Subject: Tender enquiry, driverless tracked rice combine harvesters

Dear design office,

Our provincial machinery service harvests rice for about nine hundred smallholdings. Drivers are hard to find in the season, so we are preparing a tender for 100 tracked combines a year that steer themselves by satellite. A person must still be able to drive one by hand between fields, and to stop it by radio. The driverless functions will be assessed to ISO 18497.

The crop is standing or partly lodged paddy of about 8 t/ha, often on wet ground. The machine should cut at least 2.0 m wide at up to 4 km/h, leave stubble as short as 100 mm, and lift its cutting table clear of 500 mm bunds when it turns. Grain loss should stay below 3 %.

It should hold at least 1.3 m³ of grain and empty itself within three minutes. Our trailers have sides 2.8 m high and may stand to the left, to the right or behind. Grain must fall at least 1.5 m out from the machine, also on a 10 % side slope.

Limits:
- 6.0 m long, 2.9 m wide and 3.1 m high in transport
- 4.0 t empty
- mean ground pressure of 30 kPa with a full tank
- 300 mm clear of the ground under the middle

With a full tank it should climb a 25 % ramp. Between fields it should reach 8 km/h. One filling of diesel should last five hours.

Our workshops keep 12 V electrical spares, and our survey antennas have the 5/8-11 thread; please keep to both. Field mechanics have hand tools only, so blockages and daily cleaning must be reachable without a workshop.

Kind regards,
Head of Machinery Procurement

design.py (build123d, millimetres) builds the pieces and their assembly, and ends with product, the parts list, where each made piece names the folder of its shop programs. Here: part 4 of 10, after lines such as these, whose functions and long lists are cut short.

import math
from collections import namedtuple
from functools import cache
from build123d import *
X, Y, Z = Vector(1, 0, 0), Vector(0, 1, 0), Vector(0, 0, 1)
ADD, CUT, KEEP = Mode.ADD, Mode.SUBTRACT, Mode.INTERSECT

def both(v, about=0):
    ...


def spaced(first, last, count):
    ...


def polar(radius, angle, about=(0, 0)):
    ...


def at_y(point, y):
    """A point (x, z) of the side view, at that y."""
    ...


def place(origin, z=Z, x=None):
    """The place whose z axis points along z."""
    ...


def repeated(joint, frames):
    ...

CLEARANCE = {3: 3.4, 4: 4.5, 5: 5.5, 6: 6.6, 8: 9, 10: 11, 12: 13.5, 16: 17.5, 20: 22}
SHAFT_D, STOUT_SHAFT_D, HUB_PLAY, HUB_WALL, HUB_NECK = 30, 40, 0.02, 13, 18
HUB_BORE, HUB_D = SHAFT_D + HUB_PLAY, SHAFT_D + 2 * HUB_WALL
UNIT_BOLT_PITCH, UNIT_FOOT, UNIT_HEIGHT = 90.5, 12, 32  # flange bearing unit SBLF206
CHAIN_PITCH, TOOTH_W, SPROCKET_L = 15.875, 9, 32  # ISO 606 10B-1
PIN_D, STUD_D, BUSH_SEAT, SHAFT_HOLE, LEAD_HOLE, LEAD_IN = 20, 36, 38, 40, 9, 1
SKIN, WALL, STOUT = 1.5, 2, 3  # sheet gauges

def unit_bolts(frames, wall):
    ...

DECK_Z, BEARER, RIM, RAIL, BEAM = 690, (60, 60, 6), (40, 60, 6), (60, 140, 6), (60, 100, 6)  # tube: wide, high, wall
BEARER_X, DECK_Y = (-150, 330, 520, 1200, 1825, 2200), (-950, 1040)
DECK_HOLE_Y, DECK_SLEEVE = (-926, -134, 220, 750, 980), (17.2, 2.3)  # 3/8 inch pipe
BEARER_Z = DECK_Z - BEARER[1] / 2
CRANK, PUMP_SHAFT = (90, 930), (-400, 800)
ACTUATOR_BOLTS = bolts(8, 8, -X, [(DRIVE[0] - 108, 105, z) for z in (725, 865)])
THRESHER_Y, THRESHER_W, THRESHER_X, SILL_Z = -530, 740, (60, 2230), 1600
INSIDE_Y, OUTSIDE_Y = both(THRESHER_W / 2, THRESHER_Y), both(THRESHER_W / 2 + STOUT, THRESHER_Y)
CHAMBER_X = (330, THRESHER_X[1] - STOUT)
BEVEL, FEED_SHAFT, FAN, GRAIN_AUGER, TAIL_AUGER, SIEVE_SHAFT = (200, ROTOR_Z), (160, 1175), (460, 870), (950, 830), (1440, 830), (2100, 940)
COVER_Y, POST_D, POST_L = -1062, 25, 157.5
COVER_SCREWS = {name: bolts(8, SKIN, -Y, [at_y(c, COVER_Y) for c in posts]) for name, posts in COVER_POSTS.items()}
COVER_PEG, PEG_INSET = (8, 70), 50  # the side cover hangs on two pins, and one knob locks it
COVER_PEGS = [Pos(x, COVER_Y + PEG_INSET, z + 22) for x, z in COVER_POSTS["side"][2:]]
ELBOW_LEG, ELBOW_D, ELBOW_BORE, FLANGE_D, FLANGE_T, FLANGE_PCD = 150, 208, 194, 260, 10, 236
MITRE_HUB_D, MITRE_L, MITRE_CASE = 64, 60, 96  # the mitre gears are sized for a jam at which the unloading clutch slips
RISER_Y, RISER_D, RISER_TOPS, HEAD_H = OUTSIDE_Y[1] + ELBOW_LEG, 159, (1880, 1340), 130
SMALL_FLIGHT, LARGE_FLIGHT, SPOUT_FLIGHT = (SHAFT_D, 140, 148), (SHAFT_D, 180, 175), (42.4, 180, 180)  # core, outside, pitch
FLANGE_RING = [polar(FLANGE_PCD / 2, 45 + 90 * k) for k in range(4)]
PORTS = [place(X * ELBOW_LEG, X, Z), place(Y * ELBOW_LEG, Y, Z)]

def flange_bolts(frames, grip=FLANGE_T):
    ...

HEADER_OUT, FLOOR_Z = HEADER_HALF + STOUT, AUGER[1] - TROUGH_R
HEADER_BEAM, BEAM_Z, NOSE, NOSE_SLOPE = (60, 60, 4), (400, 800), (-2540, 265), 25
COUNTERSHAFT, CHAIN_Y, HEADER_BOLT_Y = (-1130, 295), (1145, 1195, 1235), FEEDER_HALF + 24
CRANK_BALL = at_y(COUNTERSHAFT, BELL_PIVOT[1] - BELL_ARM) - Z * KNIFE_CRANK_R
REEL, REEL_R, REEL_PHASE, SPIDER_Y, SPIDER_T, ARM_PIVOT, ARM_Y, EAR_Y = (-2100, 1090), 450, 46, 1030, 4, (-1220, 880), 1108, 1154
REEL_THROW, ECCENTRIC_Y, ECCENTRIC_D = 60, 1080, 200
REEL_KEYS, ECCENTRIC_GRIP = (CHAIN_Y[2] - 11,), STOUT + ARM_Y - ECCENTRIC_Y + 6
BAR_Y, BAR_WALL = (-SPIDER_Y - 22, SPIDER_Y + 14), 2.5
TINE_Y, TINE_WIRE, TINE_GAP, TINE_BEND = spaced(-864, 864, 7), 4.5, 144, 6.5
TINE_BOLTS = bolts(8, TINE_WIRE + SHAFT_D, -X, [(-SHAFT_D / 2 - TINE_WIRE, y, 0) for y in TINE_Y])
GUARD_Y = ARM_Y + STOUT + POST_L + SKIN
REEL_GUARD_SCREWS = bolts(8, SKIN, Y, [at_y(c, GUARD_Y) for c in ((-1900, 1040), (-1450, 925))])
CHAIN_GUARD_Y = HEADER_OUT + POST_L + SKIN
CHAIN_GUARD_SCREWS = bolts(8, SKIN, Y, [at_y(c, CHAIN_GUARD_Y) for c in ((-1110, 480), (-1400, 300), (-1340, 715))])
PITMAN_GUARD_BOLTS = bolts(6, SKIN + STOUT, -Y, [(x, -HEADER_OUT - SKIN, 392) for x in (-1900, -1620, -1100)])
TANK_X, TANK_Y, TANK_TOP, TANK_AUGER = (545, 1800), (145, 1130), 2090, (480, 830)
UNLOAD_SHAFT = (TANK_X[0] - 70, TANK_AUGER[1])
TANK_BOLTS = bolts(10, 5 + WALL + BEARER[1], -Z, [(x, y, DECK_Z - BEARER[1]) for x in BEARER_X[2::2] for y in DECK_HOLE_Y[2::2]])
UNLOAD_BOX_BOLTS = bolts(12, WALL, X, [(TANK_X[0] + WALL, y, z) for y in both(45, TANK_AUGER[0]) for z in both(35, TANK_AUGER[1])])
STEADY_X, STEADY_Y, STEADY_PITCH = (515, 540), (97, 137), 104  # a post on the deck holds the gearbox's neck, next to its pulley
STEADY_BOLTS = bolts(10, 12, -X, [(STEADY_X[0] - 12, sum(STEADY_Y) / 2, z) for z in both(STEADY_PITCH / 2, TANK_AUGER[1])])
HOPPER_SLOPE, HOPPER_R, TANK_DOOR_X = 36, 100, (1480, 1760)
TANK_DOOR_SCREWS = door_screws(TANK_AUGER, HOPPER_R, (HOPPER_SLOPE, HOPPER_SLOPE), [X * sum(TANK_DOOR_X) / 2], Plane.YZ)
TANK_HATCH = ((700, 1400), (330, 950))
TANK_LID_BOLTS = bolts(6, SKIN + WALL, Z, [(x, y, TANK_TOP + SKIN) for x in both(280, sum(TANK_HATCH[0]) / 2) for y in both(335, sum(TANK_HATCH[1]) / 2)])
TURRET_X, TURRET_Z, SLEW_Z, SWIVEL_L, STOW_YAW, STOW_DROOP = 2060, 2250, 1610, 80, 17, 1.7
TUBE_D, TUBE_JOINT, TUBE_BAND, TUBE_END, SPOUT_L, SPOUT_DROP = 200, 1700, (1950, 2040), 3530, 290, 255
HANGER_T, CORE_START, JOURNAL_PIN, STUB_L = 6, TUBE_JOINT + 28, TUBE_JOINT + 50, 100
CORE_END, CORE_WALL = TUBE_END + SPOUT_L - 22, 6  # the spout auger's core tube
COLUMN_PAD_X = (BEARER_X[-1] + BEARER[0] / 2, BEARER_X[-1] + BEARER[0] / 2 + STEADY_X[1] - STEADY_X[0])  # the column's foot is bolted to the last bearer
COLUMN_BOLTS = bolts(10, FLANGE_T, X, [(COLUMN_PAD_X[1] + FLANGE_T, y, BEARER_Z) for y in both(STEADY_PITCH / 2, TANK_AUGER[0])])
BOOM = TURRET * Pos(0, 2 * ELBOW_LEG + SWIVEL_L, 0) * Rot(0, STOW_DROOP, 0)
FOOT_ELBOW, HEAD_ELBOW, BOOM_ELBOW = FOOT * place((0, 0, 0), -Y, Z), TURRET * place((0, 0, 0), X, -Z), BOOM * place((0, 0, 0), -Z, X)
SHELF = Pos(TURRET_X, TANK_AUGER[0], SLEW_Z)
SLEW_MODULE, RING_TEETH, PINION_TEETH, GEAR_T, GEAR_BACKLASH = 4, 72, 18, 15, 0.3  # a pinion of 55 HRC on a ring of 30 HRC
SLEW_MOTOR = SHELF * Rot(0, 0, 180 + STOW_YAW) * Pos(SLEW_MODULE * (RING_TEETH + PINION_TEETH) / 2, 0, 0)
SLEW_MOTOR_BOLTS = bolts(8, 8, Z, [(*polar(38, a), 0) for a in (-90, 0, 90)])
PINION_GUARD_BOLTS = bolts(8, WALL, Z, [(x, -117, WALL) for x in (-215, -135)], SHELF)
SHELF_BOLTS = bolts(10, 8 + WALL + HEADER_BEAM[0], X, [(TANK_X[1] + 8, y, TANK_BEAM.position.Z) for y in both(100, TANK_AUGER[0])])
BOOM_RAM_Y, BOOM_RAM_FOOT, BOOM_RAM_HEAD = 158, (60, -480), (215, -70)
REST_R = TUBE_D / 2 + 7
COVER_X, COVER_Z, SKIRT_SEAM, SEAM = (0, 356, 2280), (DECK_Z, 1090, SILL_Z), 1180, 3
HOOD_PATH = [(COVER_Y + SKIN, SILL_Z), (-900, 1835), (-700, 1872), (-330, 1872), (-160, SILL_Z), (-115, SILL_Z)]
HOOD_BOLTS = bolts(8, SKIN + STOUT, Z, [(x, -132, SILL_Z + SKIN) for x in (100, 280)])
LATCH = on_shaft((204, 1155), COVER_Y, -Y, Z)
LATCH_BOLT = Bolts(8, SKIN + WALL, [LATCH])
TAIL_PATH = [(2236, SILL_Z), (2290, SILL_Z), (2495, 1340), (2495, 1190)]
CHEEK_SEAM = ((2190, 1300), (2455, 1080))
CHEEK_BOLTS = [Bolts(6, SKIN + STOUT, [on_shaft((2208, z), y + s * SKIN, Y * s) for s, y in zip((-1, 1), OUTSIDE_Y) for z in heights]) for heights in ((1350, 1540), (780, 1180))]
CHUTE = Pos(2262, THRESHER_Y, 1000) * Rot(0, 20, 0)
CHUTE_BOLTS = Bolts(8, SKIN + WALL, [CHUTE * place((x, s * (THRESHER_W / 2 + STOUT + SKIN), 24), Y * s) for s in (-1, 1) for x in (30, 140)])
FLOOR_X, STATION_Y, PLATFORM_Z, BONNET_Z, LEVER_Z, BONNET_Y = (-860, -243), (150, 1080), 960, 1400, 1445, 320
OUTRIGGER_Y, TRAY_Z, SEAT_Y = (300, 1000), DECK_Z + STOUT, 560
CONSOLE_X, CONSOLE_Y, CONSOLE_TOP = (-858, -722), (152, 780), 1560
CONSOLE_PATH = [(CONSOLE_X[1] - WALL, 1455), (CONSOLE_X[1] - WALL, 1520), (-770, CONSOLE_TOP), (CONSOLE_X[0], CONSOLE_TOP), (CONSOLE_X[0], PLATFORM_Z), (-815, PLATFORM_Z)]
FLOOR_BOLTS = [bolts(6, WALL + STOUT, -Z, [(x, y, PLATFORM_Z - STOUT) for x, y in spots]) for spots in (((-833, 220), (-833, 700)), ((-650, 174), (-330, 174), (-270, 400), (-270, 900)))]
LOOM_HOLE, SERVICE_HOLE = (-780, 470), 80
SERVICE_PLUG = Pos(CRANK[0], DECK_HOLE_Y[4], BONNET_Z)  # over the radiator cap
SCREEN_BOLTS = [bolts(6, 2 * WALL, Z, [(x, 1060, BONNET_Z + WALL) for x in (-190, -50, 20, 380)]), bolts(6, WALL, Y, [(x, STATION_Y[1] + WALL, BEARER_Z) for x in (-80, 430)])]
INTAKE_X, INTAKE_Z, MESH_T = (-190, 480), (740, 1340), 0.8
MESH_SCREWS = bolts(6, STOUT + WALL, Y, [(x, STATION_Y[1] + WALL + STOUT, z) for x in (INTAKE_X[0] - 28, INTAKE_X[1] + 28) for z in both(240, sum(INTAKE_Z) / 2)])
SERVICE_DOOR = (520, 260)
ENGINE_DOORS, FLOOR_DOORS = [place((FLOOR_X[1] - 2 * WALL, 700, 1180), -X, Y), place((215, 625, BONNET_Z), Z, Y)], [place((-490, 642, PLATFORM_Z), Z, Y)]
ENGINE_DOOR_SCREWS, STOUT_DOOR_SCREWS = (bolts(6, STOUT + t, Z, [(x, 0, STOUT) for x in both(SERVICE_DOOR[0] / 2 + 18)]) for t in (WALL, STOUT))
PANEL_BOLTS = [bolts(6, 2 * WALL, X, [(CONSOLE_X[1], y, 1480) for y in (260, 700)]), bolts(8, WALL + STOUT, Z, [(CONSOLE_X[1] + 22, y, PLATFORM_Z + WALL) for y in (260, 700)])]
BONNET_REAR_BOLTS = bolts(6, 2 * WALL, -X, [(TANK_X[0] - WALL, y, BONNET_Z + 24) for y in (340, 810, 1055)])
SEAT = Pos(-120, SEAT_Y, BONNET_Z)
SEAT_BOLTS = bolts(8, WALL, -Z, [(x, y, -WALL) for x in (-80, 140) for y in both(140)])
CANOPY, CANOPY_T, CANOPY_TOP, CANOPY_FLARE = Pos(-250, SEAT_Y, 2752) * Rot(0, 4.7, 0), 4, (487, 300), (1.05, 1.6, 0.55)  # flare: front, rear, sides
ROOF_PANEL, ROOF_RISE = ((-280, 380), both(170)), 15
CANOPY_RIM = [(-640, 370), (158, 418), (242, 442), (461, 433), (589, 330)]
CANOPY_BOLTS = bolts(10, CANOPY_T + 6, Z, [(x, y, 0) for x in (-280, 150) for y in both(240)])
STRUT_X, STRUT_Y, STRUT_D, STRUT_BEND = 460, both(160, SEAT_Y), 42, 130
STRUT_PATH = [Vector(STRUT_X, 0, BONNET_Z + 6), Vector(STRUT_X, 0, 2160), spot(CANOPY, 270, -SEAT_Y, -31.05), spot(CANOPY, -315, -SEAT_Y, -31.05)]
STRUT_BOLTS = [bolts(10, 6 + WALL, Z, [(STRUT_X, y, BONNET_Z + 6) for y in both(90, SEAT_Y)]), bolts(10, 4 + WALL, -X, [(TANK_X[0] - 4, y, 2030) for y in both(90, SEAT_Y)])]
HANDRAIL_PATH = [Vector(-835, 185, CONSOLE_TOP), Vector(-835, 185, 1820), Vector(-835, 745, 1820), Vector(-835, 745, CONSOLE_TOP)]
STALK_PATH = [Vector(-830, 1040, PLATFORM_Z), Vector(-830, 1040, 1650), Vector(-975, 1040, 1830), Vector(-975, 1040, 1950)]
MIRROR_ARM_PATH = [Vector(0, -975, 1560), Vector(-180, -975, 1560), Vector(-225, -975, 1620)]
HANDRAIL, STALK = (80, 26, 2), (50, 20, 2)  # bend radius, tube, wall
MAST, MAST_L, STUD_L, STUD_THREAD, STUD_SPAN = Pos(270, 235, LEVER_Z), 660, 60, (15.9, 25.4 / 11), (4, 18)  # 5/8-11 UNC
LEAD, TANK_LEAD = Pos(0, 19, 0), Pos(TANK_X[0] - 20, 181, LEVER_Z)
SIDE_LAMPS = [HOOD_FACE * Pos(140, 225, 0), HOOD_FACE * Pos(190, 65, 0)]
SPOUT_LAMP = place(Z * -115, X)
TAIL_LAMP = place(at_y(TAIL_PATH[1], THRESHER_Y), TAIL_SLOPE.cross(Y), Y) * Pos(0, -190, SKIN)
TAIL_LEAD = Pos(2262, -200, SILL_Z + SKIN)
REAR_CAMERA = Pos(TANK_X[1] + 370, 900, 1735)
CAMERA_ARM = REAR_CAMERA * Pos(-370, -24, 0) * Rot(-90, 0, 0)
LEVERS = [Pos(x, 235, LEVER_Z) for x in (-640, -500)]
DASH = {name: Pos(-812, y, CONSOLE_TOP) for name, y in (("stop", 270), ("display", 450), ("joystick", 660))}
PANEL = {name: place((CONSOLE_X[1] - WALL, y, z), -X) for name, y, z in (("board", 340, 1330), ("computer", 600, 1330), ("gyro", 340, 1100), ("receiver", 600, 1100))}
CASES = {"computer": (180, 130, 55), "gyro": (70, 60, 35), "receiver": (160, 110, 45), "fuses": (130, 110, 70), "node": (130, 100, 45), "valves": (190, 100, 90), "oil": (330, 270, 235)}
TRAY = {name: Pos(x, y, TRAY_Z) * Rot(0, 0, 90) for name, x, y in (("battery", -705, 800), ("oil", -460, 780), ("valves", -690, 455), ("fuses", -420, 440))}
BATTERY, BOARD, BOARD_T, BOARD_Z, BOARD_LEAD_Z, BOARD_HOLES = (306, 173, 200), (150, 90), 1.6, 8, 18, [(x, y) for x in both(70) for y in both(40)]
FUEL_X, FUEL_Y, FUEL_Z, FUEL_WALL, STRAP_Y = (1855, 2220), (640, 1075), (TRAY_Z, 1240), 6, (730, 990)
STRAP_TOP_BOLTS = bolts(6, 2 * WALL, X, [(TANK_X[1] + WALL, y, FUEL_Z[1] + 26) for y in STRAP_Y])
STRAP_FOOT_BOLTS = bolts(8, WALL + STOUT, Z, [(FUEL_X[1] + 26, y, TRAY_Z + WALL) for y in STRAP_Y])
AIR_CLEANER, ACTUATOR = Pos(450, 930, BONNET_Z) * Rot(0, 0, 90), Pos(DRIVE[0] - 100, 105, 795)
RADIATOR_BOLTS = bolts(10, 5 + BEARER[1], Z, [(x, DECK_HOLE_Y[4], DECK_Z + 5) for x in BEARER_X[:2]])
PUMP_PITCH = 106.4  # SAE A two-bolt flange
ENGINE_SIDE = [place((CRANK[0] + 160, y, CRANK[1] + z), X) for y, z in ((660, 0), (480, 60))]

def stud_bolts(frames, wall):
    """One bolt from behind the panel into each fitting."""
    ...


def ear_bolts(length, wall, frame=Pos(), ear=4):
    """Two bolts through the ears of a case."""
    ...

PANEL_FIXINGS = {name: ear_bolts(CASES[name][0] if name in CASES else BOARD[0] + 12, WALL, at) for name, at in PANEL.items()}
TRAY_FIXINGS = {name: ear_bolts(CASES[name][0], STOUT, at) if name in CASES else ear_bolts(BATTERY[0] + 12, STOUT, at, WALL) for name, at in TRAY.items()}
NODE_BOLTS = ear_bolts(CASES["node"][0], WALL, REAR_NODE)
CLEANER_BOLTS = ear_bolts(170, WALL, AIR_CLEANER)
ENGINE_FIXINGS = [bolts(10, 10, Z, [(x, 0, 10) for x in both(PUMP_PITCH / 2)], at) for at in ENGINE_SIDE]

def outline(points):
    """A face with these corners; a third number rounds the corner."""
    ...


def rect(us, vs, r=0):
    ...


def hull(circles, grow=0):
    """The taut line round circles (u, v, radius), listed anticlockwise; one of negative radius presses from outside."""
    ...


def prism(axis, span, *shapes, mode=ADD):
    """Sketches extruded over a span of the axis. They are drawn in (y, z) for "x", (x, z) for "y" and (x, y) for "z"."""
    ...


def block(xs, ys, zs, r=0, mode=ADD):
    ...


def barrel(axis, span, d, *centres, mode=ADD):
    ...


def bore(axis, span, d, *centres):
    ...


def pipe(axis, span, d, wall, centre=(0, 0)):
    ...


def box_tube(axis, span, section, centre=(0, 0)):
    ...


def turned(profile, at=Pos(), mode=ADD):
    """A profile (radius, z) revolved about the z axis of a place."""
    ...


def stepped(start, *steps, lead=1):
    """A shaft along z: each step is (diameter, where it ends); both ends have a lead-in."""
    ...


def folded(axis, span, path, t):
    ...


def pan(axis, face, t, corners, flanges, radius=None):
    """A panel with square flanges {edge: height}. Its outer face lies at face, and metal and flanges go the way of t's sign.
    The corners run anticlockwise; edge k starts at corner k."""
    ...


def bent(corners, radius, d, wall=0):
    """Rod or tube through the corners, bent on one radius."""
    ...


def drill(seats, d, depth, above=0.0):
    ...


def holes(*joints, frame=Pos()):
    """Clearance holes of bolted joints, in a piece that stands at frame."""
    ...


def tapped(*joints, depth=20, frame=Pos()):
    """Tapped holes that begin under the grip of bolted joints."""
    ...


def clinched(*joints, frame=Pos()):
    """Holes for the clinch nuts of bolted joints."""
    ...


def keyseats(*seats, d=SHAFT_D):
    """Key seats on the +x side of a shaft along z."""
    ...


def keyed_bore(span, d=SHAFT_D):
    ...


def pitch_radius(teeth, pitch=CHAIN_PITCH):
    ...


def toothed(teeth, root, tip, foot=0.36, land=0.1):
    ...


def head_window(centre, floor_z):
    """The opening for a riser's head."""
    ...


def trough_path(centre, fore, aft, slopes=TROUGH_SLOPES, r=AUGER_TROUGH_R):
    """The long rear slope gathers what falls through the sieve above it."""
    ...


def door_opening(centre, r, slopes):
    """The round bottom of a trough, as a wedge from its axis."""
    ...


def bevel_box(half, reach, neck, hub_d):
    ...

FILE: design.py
@cache
def make_plate_wheel(teeth):
    with BuildPart() as p:
        r = pitch_radius(teeth)
        prism("z", both(TOOTH_W / 2), toothed(teeth, r - 5, r + 3))
        bore("z", both(TOOTH_W), 60.1)
    return p.part


@cache
def make_spider(centre_d, eye_d):
    with BuildPart() as p:
        span, corners = both(SPIDER_T / 2), []
        arm = [(175, -62, 10), (215, -40, 20), (REEL_R + 30, -28, 26), (REEL_R + 30, 28, 26), (215, 40, 20), (175, 62, 10)]
        for k in range(5):
            corners += [(*polar(v, 72 * k + 90, polar(u, 72 * k)), r) for u, v, r in arm]
        prism("z", span, corners)
        prism("z", span, *(hull([(*polar(a, 72 * k), r), (*polar(b, 72 * k), r)]) for k in range(5) for a, b, r in ((235, 290, 15), (340, 390, 12))), mode=CUT)
        bore("z", span, centre_d)
        bore("z", span, eye_d, *(polar(REEL_R, 72 * k) for k in range(5)))
    return p.part


@cache
def make_reel_stub(end):
    with BuildPart() as p:
        stepped(SPIDER_Y - 40, (35.8, SPIDER_Y + 32), (SHAFT_D, end))
        if end > CHAIN_Y[2]:
            keyseats(*REEL_KEYS)
    return p.part


@cache
def make_tine_bar():
    with BuildPart() as p:
        pipe("y", BAR_Y, SHAFT_D, BAR_WALL)
        holes(TINE_BOLTS)
        bore("z", both(SHAFT_D), 8, (0, -SPIDER_Y - 9.3))
    return p.part


@cache
def make_bar_crank():
    with BuildPart() as p:
        prism("y", (0, 6), hull([(0, 0, 24), (REEL_THROW, 0, 19)]))
        bore("y", (0, 6), SHAFT_D + 0.3)
        bore("y", (0, 6), 22.3, (REEL_THROW, 0))
    return p.part


@cache
def make_crank_pin():
    with BuildPart() as p:
        stepped(SPIDER_Y + 5.3, (22, ECCENTRIC_Y - SPIDER_T / 2 - 0.3), (16, ECCENTRIC_Y + 10))
    return p.part


def tine_path():
    """The corners of a double tine: two legs, and a loop for the bolt between them."""
    half = [(-55, TINE_GAP / 2, -224), (-50, TINE_GAP / 2, -160), (0, TINE_GAP / 2, -20), (0, TINE_BEND, -20), (0, TINE_BEND, TINE_BEND)]
    return [Vector(x, -y, z) for x, y, z in half] + [Vector(c) for c in half[::-1]]


@cache
def make_tine():
    with BuildPart() as p:
        bent(tine_path(), TINE_BEND, TINE_WIRE)
    return p.part


def make_reel_eccentric():
    with BuildPart() as p:
        stepped(ECCENTRIC_Y - 6, (ECCENTRIC_D, ECCENTRIC_Y + SPIDER_T / 2 + 0.3), (ECCENTRIC_D + 24, ARM_Y))
        bore("z", (0, ARM_Y), SHAFT_HOLE, (-REEL_THROW, 0))
        bore("z", (0, ARM_Y), CLEARANCE[10], *((-REEL_THROW, y) for y in both(UNIT_BOLT_PITCH / 2)))
    return p.part


def make_reel_guard():
    with BuildPart() as p:
        pan("y", GUARD_Y, -SKIN, [(-2250, 950), (-1800, 870), (-1125, 870), (-1125, 1035), (-1325, 1235), (-2250, 1245)], {2: 70, 3: 70, 4: 70, 5: 70})
        holes(REEL_GUARD_SCREWS)
    return p.part


def make_chain_guard():
    with BuildPart() as p:
        corners = [(-1610, 320), (-1180, 225), (-1060, 225), (-1060, 740), (-1200, 866), (-1340, 866), (-1430, 740), (-1610, 610)]
        pan("y", CHAIN_GUARD_Y, -SKIN, corners, {k: 100 for k in (0, 2, 6, 7)})
        holes(CHAIN_GUARD_SCREWS)
    return p.part


def make_pitman_guard():
    with BuildPart() as p:
        y = CRANK_BALL.Y - 33
        folded("x", (-1990, -1065), [(y, 215), (y, 372), (-HEADER_OUT, 372), (-HEADER_OUT, 405)], SKIN)
        holes(PITMAN_GUARD_BOLTS)
    return p.part


# Grain tank
def hopper_path(slope=HOPPER_SLOPE, r=HOPPER_R):
    (y, z), rise = TANK_AUGER, math.tan(math.radians(slope))
    bottom = z - r / math.cos(math.radians(slope))
    return [(TANK_Y[1] - 3.2, bottom + (TANK_Y[1] - 3.2 - y) * rise), (y, bottom, r), (TANK_Y[0] + 3.2, bottom + (y - TANK_Y[0] - 3.2) * rise)]


def make_tank_floor():
    with BuildPart() as p:
        folded("x", (TANK_X[0] + WALL, TANK_X[1] - WALL), hopper_path(), WALL)
        prism("x", (TANK_DOOR_X[0] + 20, TANK_DOOR_X[1] - 20), door_opening(TANK_AUGER, HOPPER_R, (HOPPER_SLOPE, HOPPER_SLOPE)), mode=CUT)
        clinched(TANK_DOOR_SCREWS)
    return p.part


def make_tank_door():
    with BuildPart() as p:
        folded("x", TANK_DOOR_X, trough_path(TANK_AUGER, 125, 125, (HOPPER_SLOPE, HOPPER_SLOPE), HOPPER_R + WALL), WALL)
        holes(TANK_DOOR_SCREWS)
    return p.part


@cache
def make_tank_end(s):
    with BuildPart() as p:
        x = TANK_X[s > 0] - s * WALL
        folded("y", TANK_Y, [(x, TANK_TOP - WALL), (x, DECK_Z), (x + s * 47, DECK_Z)][::s], WALL)
        bore("x", both(5, x), TUBE_D - 6 if s > 0 else 50, TANK_AUGER)
        holes(TANK_BOLTS, UNLOAD_BOX_BOLTS, SHELF_BOLTS, STRUT_BOLTS[1])
        clinched(BONNET_REAR_BOLTS, STRAP_TOP_BOLTS, NODE_BOLTS)
    return p.part


def make_auger_roof():
    with BuildPart() as p:
        y, z = TANK_AUGER
        folded("x", (TANK_X[0] + WALL, TANK_X[1] - WALL), [(y - 130, z + 95), (y, z + 200, 4), (y + 130, z + 95)], WALL)
    return p.part


def make_tank_beam():
    with BuildPart() as p:
        box_tube("y", (TANK_Y[0] + WALL, TANK_Y[1] - WALL), HEADER_BEAM)
        bore("x", both(HEADER_BEAM[0]), DECK_SLEEVE[0] + 0.3, *((at.position.Y, 0) for at in SHELF_BOLTS.seats))
    return p.part


@cache
def make_tank_foot():
    with BuildPart() as p:
        block(both(20), both(35), (-5, 0), 4)
        bore("z", (-5, 0), CLEARANCE[10])
    return p.part


def make_unloading_gearbox():
    with BuildPart() as p:
        at, foot = Pos(at_y(UNLOAD_SHAFT, TANK_AUGER[0])), STEADY_X[0] - UNLOAD_SHAFT[0]
        block((foot - 12, foot), [y - TANK_AUGER[0] for y in STEADY_Y], both(66))
        bevel_box(62, TANK_X[0] - UNLOAD_SHAFT[0], 420, MITRE_HUB_D)
        tapped(UNLOAD_BOX_BOLTS, depth=32, frame=at)
        holes(STEADY_BOLTS, frame=at)
    return p.part


def make_tapped_bar():
    with BuildPart() as p:
        block(STEADY_X, STEADY_Y, (DECK_Z, TANK_AUGER[1] + 70))
        tapped(STEADY_BOLTS, depth=30)
    return p.part


@cache
def make_tank_side():
    with BuildPart() as p:
        span = (TANK_Y[0], TANK_Y[0] + WALL)
        prism("y", span, rect((TANK_X[0] + WALL, TANK_X[1] - WALL), (920, TANK_TOP - WALL)))
        prism("y", span, head_window(GRAIN_AUGER, RISER_TOPS[0]), mode=CUT)
    return p.part


def make_tank_roof():
    with BuildPart() as p:
        left, right = TANK_Y
        folded("x", (TANK_X[0] + WALL, TANK_X[1] - WALL), [(right, DECK_Z + 10), (right, TANK_TOP), (left, TANK_TOP)], WALL)  # one sheet with the right side
        block(TANK_X, (left, right - 12), (TANK_TOP - WALL, TANK_TOP))
        block(*TANK_HATCH, (TANK_TOP - WALL, TANK_TOP), 30, CUT)
        clinched(TANK_LID_BOLTS)
    return p.part


def make_tank_lid():
    with BuildPart() as p:
        (x0, x1), (y0, y1), z = *TANK_HATCH, TANK_TOP
        pan("z", z, SKIN, rect((x0 - 25, x1 + 25), (y0 - 48, y1 + 48)), {k: 20 for k in range(4)})
        holes(TANK_LID_BOLTS)
    return p.part


def make_camera_arm():
    with BuildPart() as p:
        prism("x", (0, 410), [(0, 0), (40, 0), (40, 4), (4, 4), (4, 40), (0, 40)])
        holes(stud_bolts([REAR_CAMERA], 4), frame=CAMERA_ARM)
    return p.part


# Unloader
def make_slew_shelf():
    with BuildPart() as p:
        wall = TANK_X[1] - TURRET_X
        folded("y", both(FLANGE_D / 2), [(wall, 85), (wall, -8), (FLANGE_D / 2, -8)], 8)
        for s in (-1, 1):
            prism("z", (-8, 0), [(60, s * FLANGE_D / 2), (FLANGE_D / 2, s * 60), (FLANGE_D / 2, s * FLANGE_D / 2)], mode=CUT)
        bore("z", (-8, 0), TUBE_D + 0.4)
        drill([SHELF.inverse() * SLEW_MOTOR], 34, 8)
        tapped(flange_bolts([Pos()]))
        tapped(PINION_GUARD_BOLTS, frame=SHELF)
        holes(SHELF_BOLTS, repeated(SLEW_MOTOR_BOLTS, [SLEW_MOTOR]), frame=SHELF)
    return p.part


def make_pinion_guard():
    with BuildPart() as p:
        top = SWIVEL_L + GEAR_T + 6
        folded("x", (-235, -118), [(-130, 0), (-102, 0), (-102, top), (85, top)], WALL)
        holes(PINION_GUARD_BOLTS, frame=SHELF)
    return p.part


@cache
def make_swivel(s):
    with BuildPart() as p:
        end, r, play = s * SWIVEL_L / 2, ELBOW_BORE / 2, 0.03 * (s > 0)
        race_line = [(r, -12 + play), (101 - play, -12 + play), (101 - play, -5 + play), (104 - play, -5 + play), (104 - play, 5 - play), (101 - play, 5 - play), (101 - play, 12 + play), (108, 12 + play)]
        turned([*race_line, (108, end - s * 8), (FLANGE_D / 2, end - s * 8), (FLANGE_D / 2, end), (r, end)])
        bore("z", both(SWIVEL_L), CLEARANCE[8], *FLANGE_RING)
    return p.part


def involute_gear(teeth, module=SLEW_MODULE, backlash=GEAR_BACKLASH):
    r = module * teeth / 2
    base, root = r * math.cos(math.radians(20)), r - 1.25 * module
    unwound = lambda at: math.degrees(math.sqrt((at / base) ** 2 - 1) - math.acos(base / at))
    half = lambda at: math.degrees((math.pi * module / 2 - backlash) / (2 * r)) + unwound(r) - unwound(max(at, base))
    radii = sorted({root, *spaced(max(base, root), r + module, 5 if teeth < 30 else 3)})
    flank_line = [(at, half(at)) for at in radii]
    if base > root:  # the hob's fillet
        flank_line[:1] = [(root + up, half(root) + math.degrees(out / root)) for up, out in ((0, 1.4), (0.5, 0.6), (1.3, 0.2))]
    return [polar(at, 360 * k / teeth + s * angle) for k in range(teeth) for s in (-1, 1) for at, angle in flank_line[::-s]]


def make_ring_gear():
    with BuildPart() as p:
        prism("z", (0, GEAR_T), involute_gear(RING_TEETH))
        bore("z", (0, GEAR_T), TUBE_D + 0.4)
        bore("z", (0, GEAR_T), 8, *FLANGE_RING)
    return p.part


def make_slew_pinion():
    with BuildPart() as p:
        prism("z", (-3, GEAR_T), involute_gear(PINION_TEETH))
        barrel("z", (-3 - HUB_NECK, -3), HUB_D)
        keyed_bore(both(30))
        drill([place((0, SHAFT_D / 2 + 12, -12), Y)], 8, 16, 2)
    return p.part


def make_slew_motor():
    with BuildPart() as p:
        block((-48, 52), both(52), (-95, -8), 16)
        barrel("y", (0, 230), 76, (22, -55))
        bore("z", (-80, 0), SHAFT_D + 0.1)
        tapped(SLEW_MOTOR_BOLTS, depth=20)
    return p.part


def make_spout_auger_shaft():
    with BuildPart() as p:
        pipe("z", (CORE_START, CORE_END), SPOUT_FLIGHT[0], CORE_WALL)  # it runs at 0.6 of its whirling speed
        bore("x", both(SHAFT_D), 8, (0, JOURNAL_PIN))
    return p.part


def make_column_foot():
    with BuildPart() as p:
        leg, bolt_z = COLUMN_PAD_X[1] - TURRET_X, BEARER_Z - TANK_AUGER[1]
        folded("y", both(FLANGE_D / 2), [(-FLANGE_D / 2, ELBOW_LEG), (leg, ELBOW_LEG), (leg, bolt_z - 25)], FLANGE_T)
        bore("z", both(20, ELBOW_LEG), TUBE_D + 0.4)
        holes(flange_bolts([Pos(0, 0, ELBOW_LEG)]))
        prism("x", (leg, leg + FLANGE_T), *(hull([(at.position.Y - TANK_AUGER[0], z, CLEARANCE[10] / 2) for z in both(3, bolt_z)]) for at in COLUMN_BOLTS.seats), mode=CUT)
    return p.part


def make_hanger():
    with BuildPart() as p:
        pipe("z", (0, HANGER_T), FLANGE_D, (FLANGE_D - TUBE_D) / 2 + WALL)
        barrel("z", (0, HANGER_T), 58)
        block(both(TUBE_D / 2), both(9), (0, HANGER_T))
        bore("z", (0, HANGER_T), BUSH_SEAT)
        bore("z", (0, HANGER_T), CLEARANCE[8], *FLANGE_RING)
    return p.part


def make_root_flange():
    with BuildPart() as p:
        reach = BOOM_RAM_Y - 2 * ELBOW_LEG - SWIVEL_L
        prism("x", (ELBOW_LEG, ELBOW_LEG + FLANGE_T), hull([(reach, 10, 50), (0, 0, FLANGE_D / 2)]))
        bore("x", (0, 200), TUBE_D + 0.4)
        holes(flange_bolts([BOOM_ELBOW * PORTS[0]]), frame=BOOM)
    return p.part


def make_lever_web():
    with BuildPart() as p:
        reach, x = BOOM_RAM_Y - 2 * ELBOW_LEG - SWIVEL_L + 40, ELBOW_LEG + FLANGE_T
        prism("z", both(3), [(x, reach), (x + 50, reach), (x + 260, -TUBE_D / 2 - 12), (x + 260, -TUBE_D / 2), (x, -TUBE_D / 2)])
    return p.part


@cache
def make_lever_lug():
    with BuildPart() as p:
        root = ELBOW_LEG + FLANGE_T - BOOM_RAM_HEAD[0]
        prism("y", both(4), [(root, 115), (root, 38), (-18, -24, 20), (32, -24, 20), (15, 90, 20)])
        bore("y", both(4), PIN_D + 0.3)
    return p.part


def make_ram_shelf():
    with BuildPart() as p:
        prism("z", (0, 8), hull([(0, 0, TUBE_D / 2 + 16), (BOOM_RAM_FOOT[0], BOOM_RAM_Y, 56)]))
        bore("z", (0, 8), TUBE_D + 0.4)
    return p.part


@cache
def make_foot_lug():
    with BuildPart() as p:
        prism("y", both(4), [(-32, -30), (32, -30), (22, 22, 18), (-22, 22, 18)])
        bore("y", both(4), PIN_D + 0.3)
    return p.part


def spout_outline(r):
    return [(-r, -SPOUT_DROP), (-r, r, r), (r, r, r), (r, -SPOUT_DROP)]


def make_spout():
    with BuildPart() as p:
        folded("x", (TUBE_END - 6, TUBE_END + SPOUT_L), spout_outline(TUBE_D / 2 + 5), WALL)
    return p.part


@cache
def make_spout_plate(hole_d):
    with BuildPart() as p:
        prism("x", (-STOUT, 0), spout_outline(TUBE_D / 2 + 5))
        bore("x", (-STOUT, 0), hole_d)
        if hole_d < TUBE_D:
            holes(unit_bolts([place((0, 0, 0), X)], STOUT), stud_bolts([SPOUT_LAMP], STOUT))
    return p.part


def cradle_path(r):
    return [polar(70, 45, polar(r, -45)), (0, -r * math.sqrt(2), r), polar(70, 135, polar(r, -135))]


def make_cradle():
    with BuildPart() as p:
        folded("x", both(30), cradle_path(REST_R), 5)
    return p.part


def make_cradle_pad():
    with BuildPart() as p:
        folded("x", both(30), cradle_path(REST_R - 6), 6)
    return p.part


# Covers
def fitted(frames, wall):
    """The holes for each fitting's bolt and lead."""
    holes(stud_bolts(frames, wall))
    drill([frame * LEAD for frame in frames], LEAD_HOLE, wall + 0.5, 0.5)


def make_latch_tongue():
    with BuildPart() as p:
        folded("y", both(12), [(-90, -16), (-58, -16), (-30, -SKIN), (14, -SKIN)][::-1], WALL)
        holes(LATCH_BOLT, frame=LATCH)
    return p.part


def make_front_cover():
    with BuildPart() as p:
        folded("z", COVER_Z[1:], [(COVER_X[0], COVER_Y + 60), (COVER_X[0], COVER_Y, 20), (COVER_X[1] - SEAM, COVER_Y)], SKIN)
        holes(COVER_SCREWS["front"], LATCH_BOLT)
    return p.part


def make_front_hood():
    with BuildPart() as p:
        folded("x", (SKIN, CHAMBER_X[0] - 6), HOOD_PATH, SKIN)
        holes(HOOD_BOLTS)
        fitted(SIDE_LAMPS, SKIN)
    return p.part


def make_hood_face():
    with BuildPart() as p:
        prism("x", (0, SKIN), [(COVER_Y + 60, 1400), (COVER_Y + 60, SILL_Z), *HOOD_PATH[:-1], (HOOD_PATH[-2][0], 1400)])
    return p.part


def make_side_cover():
    with BuildPart() as p:
        pan("y", COVER_Y, SKIN, rect((COVER_X[1] + SEAM, COVER_X[2]), COVER_Z[1:]), {0: 15, 1: 152, 2: 112, 3: 15}, 2 * SKIN)
        drill(COVER_SCREWS["side"].seats[:1], CLEARANCE[8], SKIN)
        drill(COVER_PEGS, CLEARANCE[8], 0, COVER_PEG[1])
    return p.part


@cache
def make_skirt(name, xs, rear):
    with BuildPart() as p:
        pan("y", COVER_Y, SKIN, rect(xs, (COVER_Z[0], COVER_Z[1] - SEAM)), {0: 15, 1: rear, 2: 15, 3: 15})
        holes(COVER_SCREWS[name])
    return p.part


@cache
def make_lock_knob():
    with BuildPart() as p:
        turned([(0, -16), (4, -16), (4, 0), (12, 0), (12, 8), (0, 8)])
        prism("z", (8, 20), [(*c, 4) for c in toothed(6, 19, 26, 0.36, 0.2)])
    return p.part


def make_straw_hood():
    with BuildPart() as p:
        folded("y", OUTSIDE_Y, TAIL_PATH, SKIN)
        fitted([TAIL_LAMP], SKIN)
        drill([TAIL_LEAD], LEAD_HOLE, SKIN)
    return p.part


@cache
def make_upper_cheek():
    with BuildPart() as p:
        prism("y", (0, SKIN), [CHEEK_SEAM[0], (CHEEK_SEAM[0][0], SILL_Z - 10), (TAIL_PATH[0][0], SILL_Z - 10), *TAIL_PATH, CHEEK_SEAM[1]])
        holes(CHEEK_BOLTS[0], frame=Pos(0, OUTSIDE_Y[1], 0))
    return p.part


@cache
def make_lower_cheek():
    with BuildPart() as p:
        (x0, z0), (x1, z1) = CHEEK_SEAM
        prism("y", (0, SKIN), [(x0, z0 - SEAM), (x1, z1 - SEAM), (x1 - 15, DECK_Z + 20, 30), (x0, DECK_Z + 20)])
        holes(CHEEK_BOLTS[1], CHUTE_BOLTS, frame=Pos(0, OUTSIDE_Y[1], 0))
    return p.part


def make_straw_chute():
    with BuildPart() as p:
        y = THRESHER_W / 2 + STOUT
        folded("x", (0, 510), [(-y, 45), (-y, 0), (y, 0), (y, 45)], WALL)
        holes(CHUTE_BOLTS, frame=CHUTE)
    return p.part


@cache
def make_chute_vane():
    with BuildPart() as p:
        prism("y", both(WALL / 2), [(-180, 0), (180, 0), (180, 55, 10), (-60, 55, 30)])
    return p.part


# Station
def door_openings(frames, screws):
    extrude([at * outline(rect(both(SERVICE_DOOR[0] / 2), both(SERVICE_DOOR[1] / 2), 25)) for at in frames], amount=-STOUT, mode=CUT)
    clinched(repeated(screws, frames))


def make_platform():
    with BuildPart() as p:
        pan("z", PLATFORM_Z, -STOUT, rect(FLOOR_X, STATION_Y), {2: 45, 3: 45})
        holes(*FLOOR_BOLTS, PANEL_BOLTS[1])
        bore("z", both(5, PLATFORM_Z), 50, LOOM_HOLE)
        door_openings(FLOOR_DOORS, STOUT_DOOR_SCREWS)
    return p.part


def make_service_door():
    with BuildPart() as p:
        block(both(SERVICE_DOOR[0] / 2 + 34), both(SERVICE_DOOR[1] / 2 + 18), (0, STOUT), 15)
        holes(STOUT_DOOR_SCREWS)
    return p.part


@cache
def make_service_plug(t):
    with BuildPart() as p:
        r = SERVICE_HOLE / 2
        turned([(0, 3), (r + 6, 3), (r + 6, 0), (r, 0), (r, -t), (r + 1, -t), (r - 1, -t - 4), (r - 4, -t - 4), (r - 4, 0), (0, 0)])
    return p.part


def make_grommet():
    with BuildPart() as p:
        turned([(21, 2), (26.5, 2), (26.5, 0), (25, 0), (25, -STOUT), (26, -STOUT), (24, -STOUT - 3), (21, -STOUT - 3)])
    return p.part


@cache
def make_lead_grommet():
    with BuildPart() as p:
        r = LEAD_HOLE / 2
        turned([(2.75, 1.5), (r + 1.5, 1.5), (r + 1.5, 0), (r, 0), (r, -WALL), (r + 0.6, -WALL), (r - 0.5, -WALL - 2), (2.75, -WALL - 2)])
    return p.part


def make_equipment_tray():
    with BuildPart() as p:
        block((-808, -312), (OUTRIGGER_Y[0] - 10, OUTRIGGER_Y[1] + 10), (DECK_Z, TRAY_Z), 8)
        clinched(*TRAY_FIXINGS.values())
    return p.part


def make_fuel_tray():
    with BuildPart() as p:
        room = STOUT + 0.3
        pan("z", DECK_Z, STOUT, rect((FUEL_X[0] - room, FUEL_X[1] + 50), (FUEL_Y[0] - room, FUEL_Y[1] + room)), {0: 75, 2: 75, 3: 75})
        holes(STRAP_FOOT_BOLTS)
    return p.part

def make_footstep():
    with BuildPart() as p:
        folded("y", (OUTRIGGER_Y[1] + RIM[0] / 2, 1130), [(-720, DECK_Z - 8), (-720, 520), (-380, 520), (-380, DECK_Z - 8)], 4)
    return p.part


def make_bonnet():
    with BuildPart() as p:
        x, z = FLOOR_X[1] - WALL, BONNET_Z - WALL
        folded("y", (BONNET_Y, STATION_Y[1] - WALL), [(x - 45, PLATFORM_Z), (x, PLATFORM_Z), (x, z), (TANK_X[0], z), (TANK_X[0], z + 45)], WALL)
        holes(BONNET_REAR_BOLTS, STRUT_BOLTS[0], repeated(SEAT_BOLTS, [SEAT]))
        clinched(CLEANER_BOLTS)
        clinched(FLOOR_BOLTS[1], SCREEN_BOLTS[0])
        drill([AIR_CLEANER], 70, WALL)
        drill([SERVICE_PLUG], SERVICE_HOLE, WALL)
        door_openings(ENGINE_DOORS, ENGINE_DOOR_SCREWS)
    return p.part


def make_side_console():
    with BuildPart() as p:
        y = STATION_Y[0]
        folded("x", (CONSOLE_X[1] + 2, TANK_X[0] - 4), [(BONNET_Y, BONNET_Z - WALL), (BONNET_Y, LEVER_Z), (y, LEVER_Z), (y, PLATFORM_Z), (y + 42, PLATFORM_Z)], WALL)
        prism("y", (y, y + 45), [(FLOOR_X[1], PLATFORM_Z), (TANK_X[0], PLATFORM_Z), (TANK_X[0], 1160), (FLOOR_X[1], 1160, 30)], mode=CUT)
        clinched(FLOOR_BOLTS[1])
        fitted(LEVERS, WALL)
        drill([MAST * LEAD, TANK_LEAD * LEAD], LEAD_HOLE, WALL)
    return p.part


def make_engine_screen():
    with BuildPart() as p:
        y = STATION_Y[1]
        folded("x", (FLOOR_X[1] + 2, TANK_X[0] - 6), [(y - 35, BONNET_Z), (y, BONNET_Z), (y, BEARER_Z - 15)], WALL)
        holes(*SCREEN_BOLTS)
        prism("y", (y, y + WALL), rect(both(52, TANK_X[0]), (0, DECK_Z + 8), 5), mode=CUT)
        prism("y", (y, y + WALL), rect(INTAKE_X, INTAKE_Z, 25), mode=CUT)
        clinched(MESH_SCREWS)
    return p.part


def make_chaff_mesh():
    with BuildPart() as p:
        (x0, x1), (z0, z1), y = INTAKE_X, INTAKE_Z, STATION_Y[1] + WALL
        prism("y", (y, y + STOUT), rect((x0 - 45, x1 + 45), (z0 - 25, z1 + 25), 15))
        prism("y", (y, y + STOUT), *(rect(xs, INTAKE_Z, 15) for xs in ((x0, (x0 + x1) / 2 - 10), ((x0 + x1) / 2 + 10, x1))), mode=CUT)
        prism("y", (y + STOUT, y + STOUT + MESH_T), rect((x0 - 14, x1 + 14), (z0 - 14, z1 + 14)))
        holes(MESH_SCREWS)
    return p.part


def make_console():
    with BuildPart() as p:
        folded("y", CONSOLE_Y, CONSOLE_PATH, WALL)
        clinched(FLOOR_BOLTS[0], PANEL_BOLTS[0])
        fitted(DASH.values(), WALL)
    return p.part


@cache
def make_console_cheek():
    with BuildPart() as p:
        prism("y", (0, WALL), [*CONSOLE_PATH[1:-1], (CONSOLE_PATH[0][0], PLATFORM_Z)])
    return p.part


def make_electrics_panel():
    with BuildPart() as p:
        x = CONSOLE_X[1] - WALL
        folded("y", (CONSOLE_Y[0] + 45, CONSOLE_Y[1] - 2), [(x, 1505), (x, PLATFORM_Z), (x + 42, PLATFORM_Z)], WALL)
        holes(*PANEL_BOLTS)
        clinched(*PANEL_FIXINGS.values())
        drill([PANEL["board"] * Pos(*c) for c in BOARD_HOLES], 4.2, WALL)
    return p.part


@cache
def make_strut():
    with BuildPart() as p:
        bent(STRUT_PATH, STRUT_BEND, STRUT_D, STOUT)
    return p.part


def make_strut_foot():
    with BuildPart() as p:
        block(both(35, STRUT_X), both(195, SEAT_Y), (BONNET_Z, BONNET_Z + 6), 10)
        holes(STRUT_BOLTS[0])
    return p.part


def make_strut_stay():
    with BuildPart() as p:
        folded("y", both(180, SEAT_Y), [(STRUT_X + STRUT_D / 2, 1995), (TANK_X[0], 1995), (TANK_X[0], 2055)], 4)
        holes(STRUT_BOLTS[1])
    return p.part


@cache
def make_canopy_bar():
    with BuildPart() as p:
        prism("y", both(258), rect(both(20), (-CANOPY_T - 6, -CANOPY_T)))
        holes(CANOPY_BOLTS, frame=Pos(CANOPY_BOLTS.seats[0].position.X, 0, 0))
    return p.part


@cache
def make_canopy_form(inset, depth):
    with BuildPart() as p:
        (x, y), (front, rear, side) = CANOPY_TOP, CANOPY_FLARE
        edge = lambda at, flare, z: at + flare * z - inset * math.hypot(1, flare)
        brow, nape = (-edge(x, front, inset), -inset, 420 - inset), (edge(x, rear, inset), -inset, 120 - inset)
        prism("y", both(2 * y), [(-edge(x, front, depth), -depth), (edge(x, rear, depth), -depth), nape, brow])
        prism("x", both(3 * x), [(s * edge(y, side, z), -z) for s in (-1, 1) for z in (depth, inset)[::s]], mode=KEEP)
        fillet([e for e in p.edges() if e.center().Z > 1 - depth and abs(e.center().Y) > 1], 60 - inset)
        (fore, aft), (_, half), grow = *ROOF_PANEL, ROOF_RISE - inset * math.tan(math.radians(22.5))
        extrude(Pos(0, 0, -inset) * outline(rect((fore - grow, aft + grow), both(half + grow), 60 + grow)), amount=ROOF_RISE, taper=45)
        for z, r in ((ROOF_RISE - inset, 16 - inset), (-inset, 12 + inset)):
            fillet([e for e in p.edges() if abs(e.center().Z - z) < 0.01 and fore - 20 < e.center().X < aft + 20 and abs(e.center().Y) < half + 20], r)
    return p.part


def canopy_rim():
    return [(x, -y, 30) for x, y in CANOPY_RIM] + [(x, y, 30) for x, y in CANOPY_RIM[::-1]]


def make_canopy():
    with BuildPart() as p:
        add(make_canopy_form(0, 280))
        add(make_canopy_form(CANOPY_T, 290), mode=CUT)
        prism("z", (-280, 0), canopy_rim(), mode=KEEP)
        holes(CANOPY_BOLTS)
    return p.part


def make_handrail():
    with BuildPart() as p:
        bent(HANDRAIL_PATH, *HANDRAIL)
    return p.part


def make_mirror_stalk():
    with BuildPart() as p:
        bent(STALK_PATH, *STALK)
    return p.part


def make_mirror_arm():
    with BuildPart() as p:
        bent(MIRROR_ARM_PATH, *STALK)
    return p.part


@cache
def make_antenna_stud():
    with BuildPart() as p:
        stepped(-STUD_L, (25, 0), (12.6, STUD_SPAN[0]), (STUD_THREAD[0], STUD_SPAN[1]))
    return p.part


def fuel_shape(inset):
    spans = [(a + inset, b - inset) for a, b in (FUEL_X, FUEL_Y, FUEL_Z)]
    body = Solid.make_box(*(b - a for a, b in spans), Plane(tuple(a for a, _ in spans)))
    profile = outline([(0, -15), (60, -15), (60, 0), (40 - inset, 0, 4 + inset), (40 - inset, 25, 9 - inset), (0, 25)])
    neck = Pos(sum(FUEL_X) / 2, sum(FUEL_Y) / 2, FUEL_Z[1] - inset) * Solid.revolve(Plane.XZ.location * profile, 360, Axis.Z)
    return body.fillet(45 - inset, body.edges()) + neck


def make_fuel_tank():
    with BuildPart() as p:
        add(fuel_shape(0))
        add(fuel_shape(FUEL_WALL), mode=CUT)
        bore("z", (FUEL_Z[1], FUEL_Z[1] + 30), 45, (sum(FUEL_X) / 2, sum(FUEL_Y) / 2))
    return p.part


@cache
def make_fuel_strap():
    with BuildPart() as p:
        x, z = FUEL_X[1], FUEL_Z[1]
        folded("y", both(20), [(TANK_X[1], z + 45), (TANK_X[1], z), (x, z, 45), (x, TRAY_Z), (x + 45, TRAY_Z)], WALL)
        holes(STRAP_TOP_BOLTS, STRAP_FOOT_BOLTS, frame=Pos(0, STRAP_Y[0], 0))
    return p.part


def make_battery_strap():
    with BuildPart() as p:
        x, z = BATTERY[0] / 2 + 0.3, BATTERY[2]
        folded("y", both(15), [(-x - 30, 0), (-x, 0), (-x, z), (x, z), (x, 0), (x + 30, 0)], WALL)
        holes(TRAY_FIXINGS["battery"], frame=TRAY["battery"])
    return p.part


def make_valve_board():
    with BuildPart() as p:
        block(both(BOARD[0] / 2), both(BOARD[1] / 2), (0, BOARD_T))
        bore("z", (0, BOARD_T), 3.2, *BOARD_HOLES)
    return p.part


def make_board_cover():
    with BuildPart() as p:
        x, y = BOARD[0] / 2 + 3, BOARD[1] / 2 + 3
        eared((BOARD[0] + 12, BOARD[1] + 12, 45), 6)
        block(both(x), both(y), (0, 42), 3, CUT)
        prism("y", both(y + 5), rect(both(66), both(10, BOARD_LEAD_Z), 2), mode=CUT)  # the plugs pass through
    return p.part


def eared(sizes, r=8):
    length, width, height = sizes
    block(both(length / 2), both(width / 2), (0, height), r)
    block(both(length / 2 + 22), both(14), (0, 4), 6)
    holes(ear_bolts(length, 0))


@cache
def make_electronic_case(name):
    with BuildPart() as p:
        length, width, height = CASES[name]
        eared(CASES[name])
        barrel("y", both(width / 2 + 14), 18, *((x, height / 2) for x in both(length / 4)))  # sealed sockets
        prism("z", (height, height + 4), *(rect(both(2, x), both(width / 2 - 8)) for x in spaced(15 - length / 2, length / 2 - 15, 5)))
    return p.part


def make_valve_block():
    with BuildPart() as p:
        length, width, height = CASES["valves"]
        eared(CASES["valves"], 3)
        barrel("y", both(width / 2 + 55), 36, *((x, height - 25) for x in spaced(25 - length / 2, length / 2 - 25, 4)))  # solenoids
    return p.part


def make_oil_tank():
    with BuildPart() as p:
        eared(CASES["oil"], 25)
        barrel("z", (0, CASES["oil"][2] + 18), 60, (-90, 60), (90, 60))
    return p.part


def make_battery():
    with BuildPart() as p:
        length, width, height = BATTERY
        prism("y", both(width / 2), rect(both(length / 2), (0, height), 4))
        barrel("z", (height, height + 18), 18, *((x, 55) for x in both(120)))
    return p.part


def make_hydraulic_pump():
    with BuildPart() as p:
        prism("z", (0, 10), hull([(-PUMP_PITCH / 2, 0, 12), (0, 0, 47), (PUMP_PITCH / 2, 0, 12), (0, 0, 47)]))
        block(both(40), both(45), (10, 100), 22)
        holes(ENGINE_FIXINGS[0], frame=ENGINE_SIDE[0])
    return p.part


def make_silencer():
    with BuildPart() as p:
        x, z = 450, 1110
        pipe("y", (240, 580), 164, SKIN, (x, z))  # the heat shield stands off the body, toward the grain tank
        for y in (290, 550):
            barrel("y", both(3, y), 162, (x, z))
        block((0, x + 10), (0, 600), both(100, z), mode=CUT)
        barrel("y", (260, 560), 140, (x, z))
        bent([Vector(x, 270, z), Vector(x, 50, z), Vector(x, 50, 1930), Vector(x + 60, 50, 1990)], 70, 60)
        bent([Vector(CRANK[0] + 215, 440, CRANK[1] + 300), Vector(CRANK[0] + 215, 510, CRANK[1] + 300), Vector(x, 510, z)], 45, 56)
        seat = ENGINE_SIDE[1].position
        block((seat.X, seat.X + 10), both(72, seat.Y), both(22, seat.Z))
        prism("y", both(4, seat.Y), [(seat.X + 5, seat.Z - 20), (x, z - 40), (x, z), (seat.X + 5, seat.Z + 20)])
        holes(ENGINE_FIXINGS[1])
    return p.part


def make_radiator():
    with BuildPart() as p:
        y = DECK_HOLE_Y[4]
        block((-125, 305), (y - 45, y + 45), (DECK_Z + 5, 1350), 12)
        block((BEARER_X[0] - 20, BEARER_X[1] + 20), both(30, y), (DECK_Z, DECK_Z + 5))
        barrel("y", (840, y - 45), 410, (CRANK[0], CRANK[1] + 170))  # fan cowl
        barrel("z", (1350, 1372), 45, (CRANK[0], y))
        holes(RADIATOR_BOLTS)
    return p.part


def make_air_cleaner():
    with BuildPart() as p:
        turned([(0, 0), (85, 0), (85, 360, 20), (36, 360), (36, 760), (0, 760)])
        block(both(107), both(14), (0, 4), 6)
        holes(ear_bolts(170, 0))
    return p.part


def make_pre_cleaner():
    with BuildPart() as p:
        turned([(36, -30), (42, -30), (42, 0), (90, 30), (90, 105), (100, 105), (100, 130, 10), (0, 145), (0, 0), (36, 0)])
    return p.part


def make_speed_actuator():
    with BuildPart() as p:
        block((-8, 0), both(40), both(82))
        block((-70, 0), both(43), both(43), 6)
        barrel("x", (-150, -70), 80)
        holes(ACTUATOR_BOLTS, frame=ACTUATOR)
    return p.part


def make_seat():
    with BuildPart() as p:
        block((-110, 170), both(165), (0, 50), 15)
        prism("y", both(225), [(-250, 50, 20), (170, 50, 40), (215, 430, 30), (135, 440, 35), (85, 135, 50), (-250, 150, 45)])
        for y in both(205):
            prism("y", both(32, y), [(-230, 70, 20), (150, 70, 30), (180, 380, 25), (95, 380, 30), (45, 175, 50), (-230, 180, 40)])
        tapped(SEAT_BOLTS, depth=16)
    return p.part


def fitting_socket():
    bore("z", (0, 16), 8)


@cache
def make_lamp(length, width, height):
    with BuildPart() as p:
        loft([Pos(0, 0, z) * outline(rect(both(length / 2 - ease), both(width / 2 - ease), 14)) for z, ease in ((0, 4), (0.7 * height, 0), (height, 8))], ruled=True)
        fitting_socket()
    return p.part
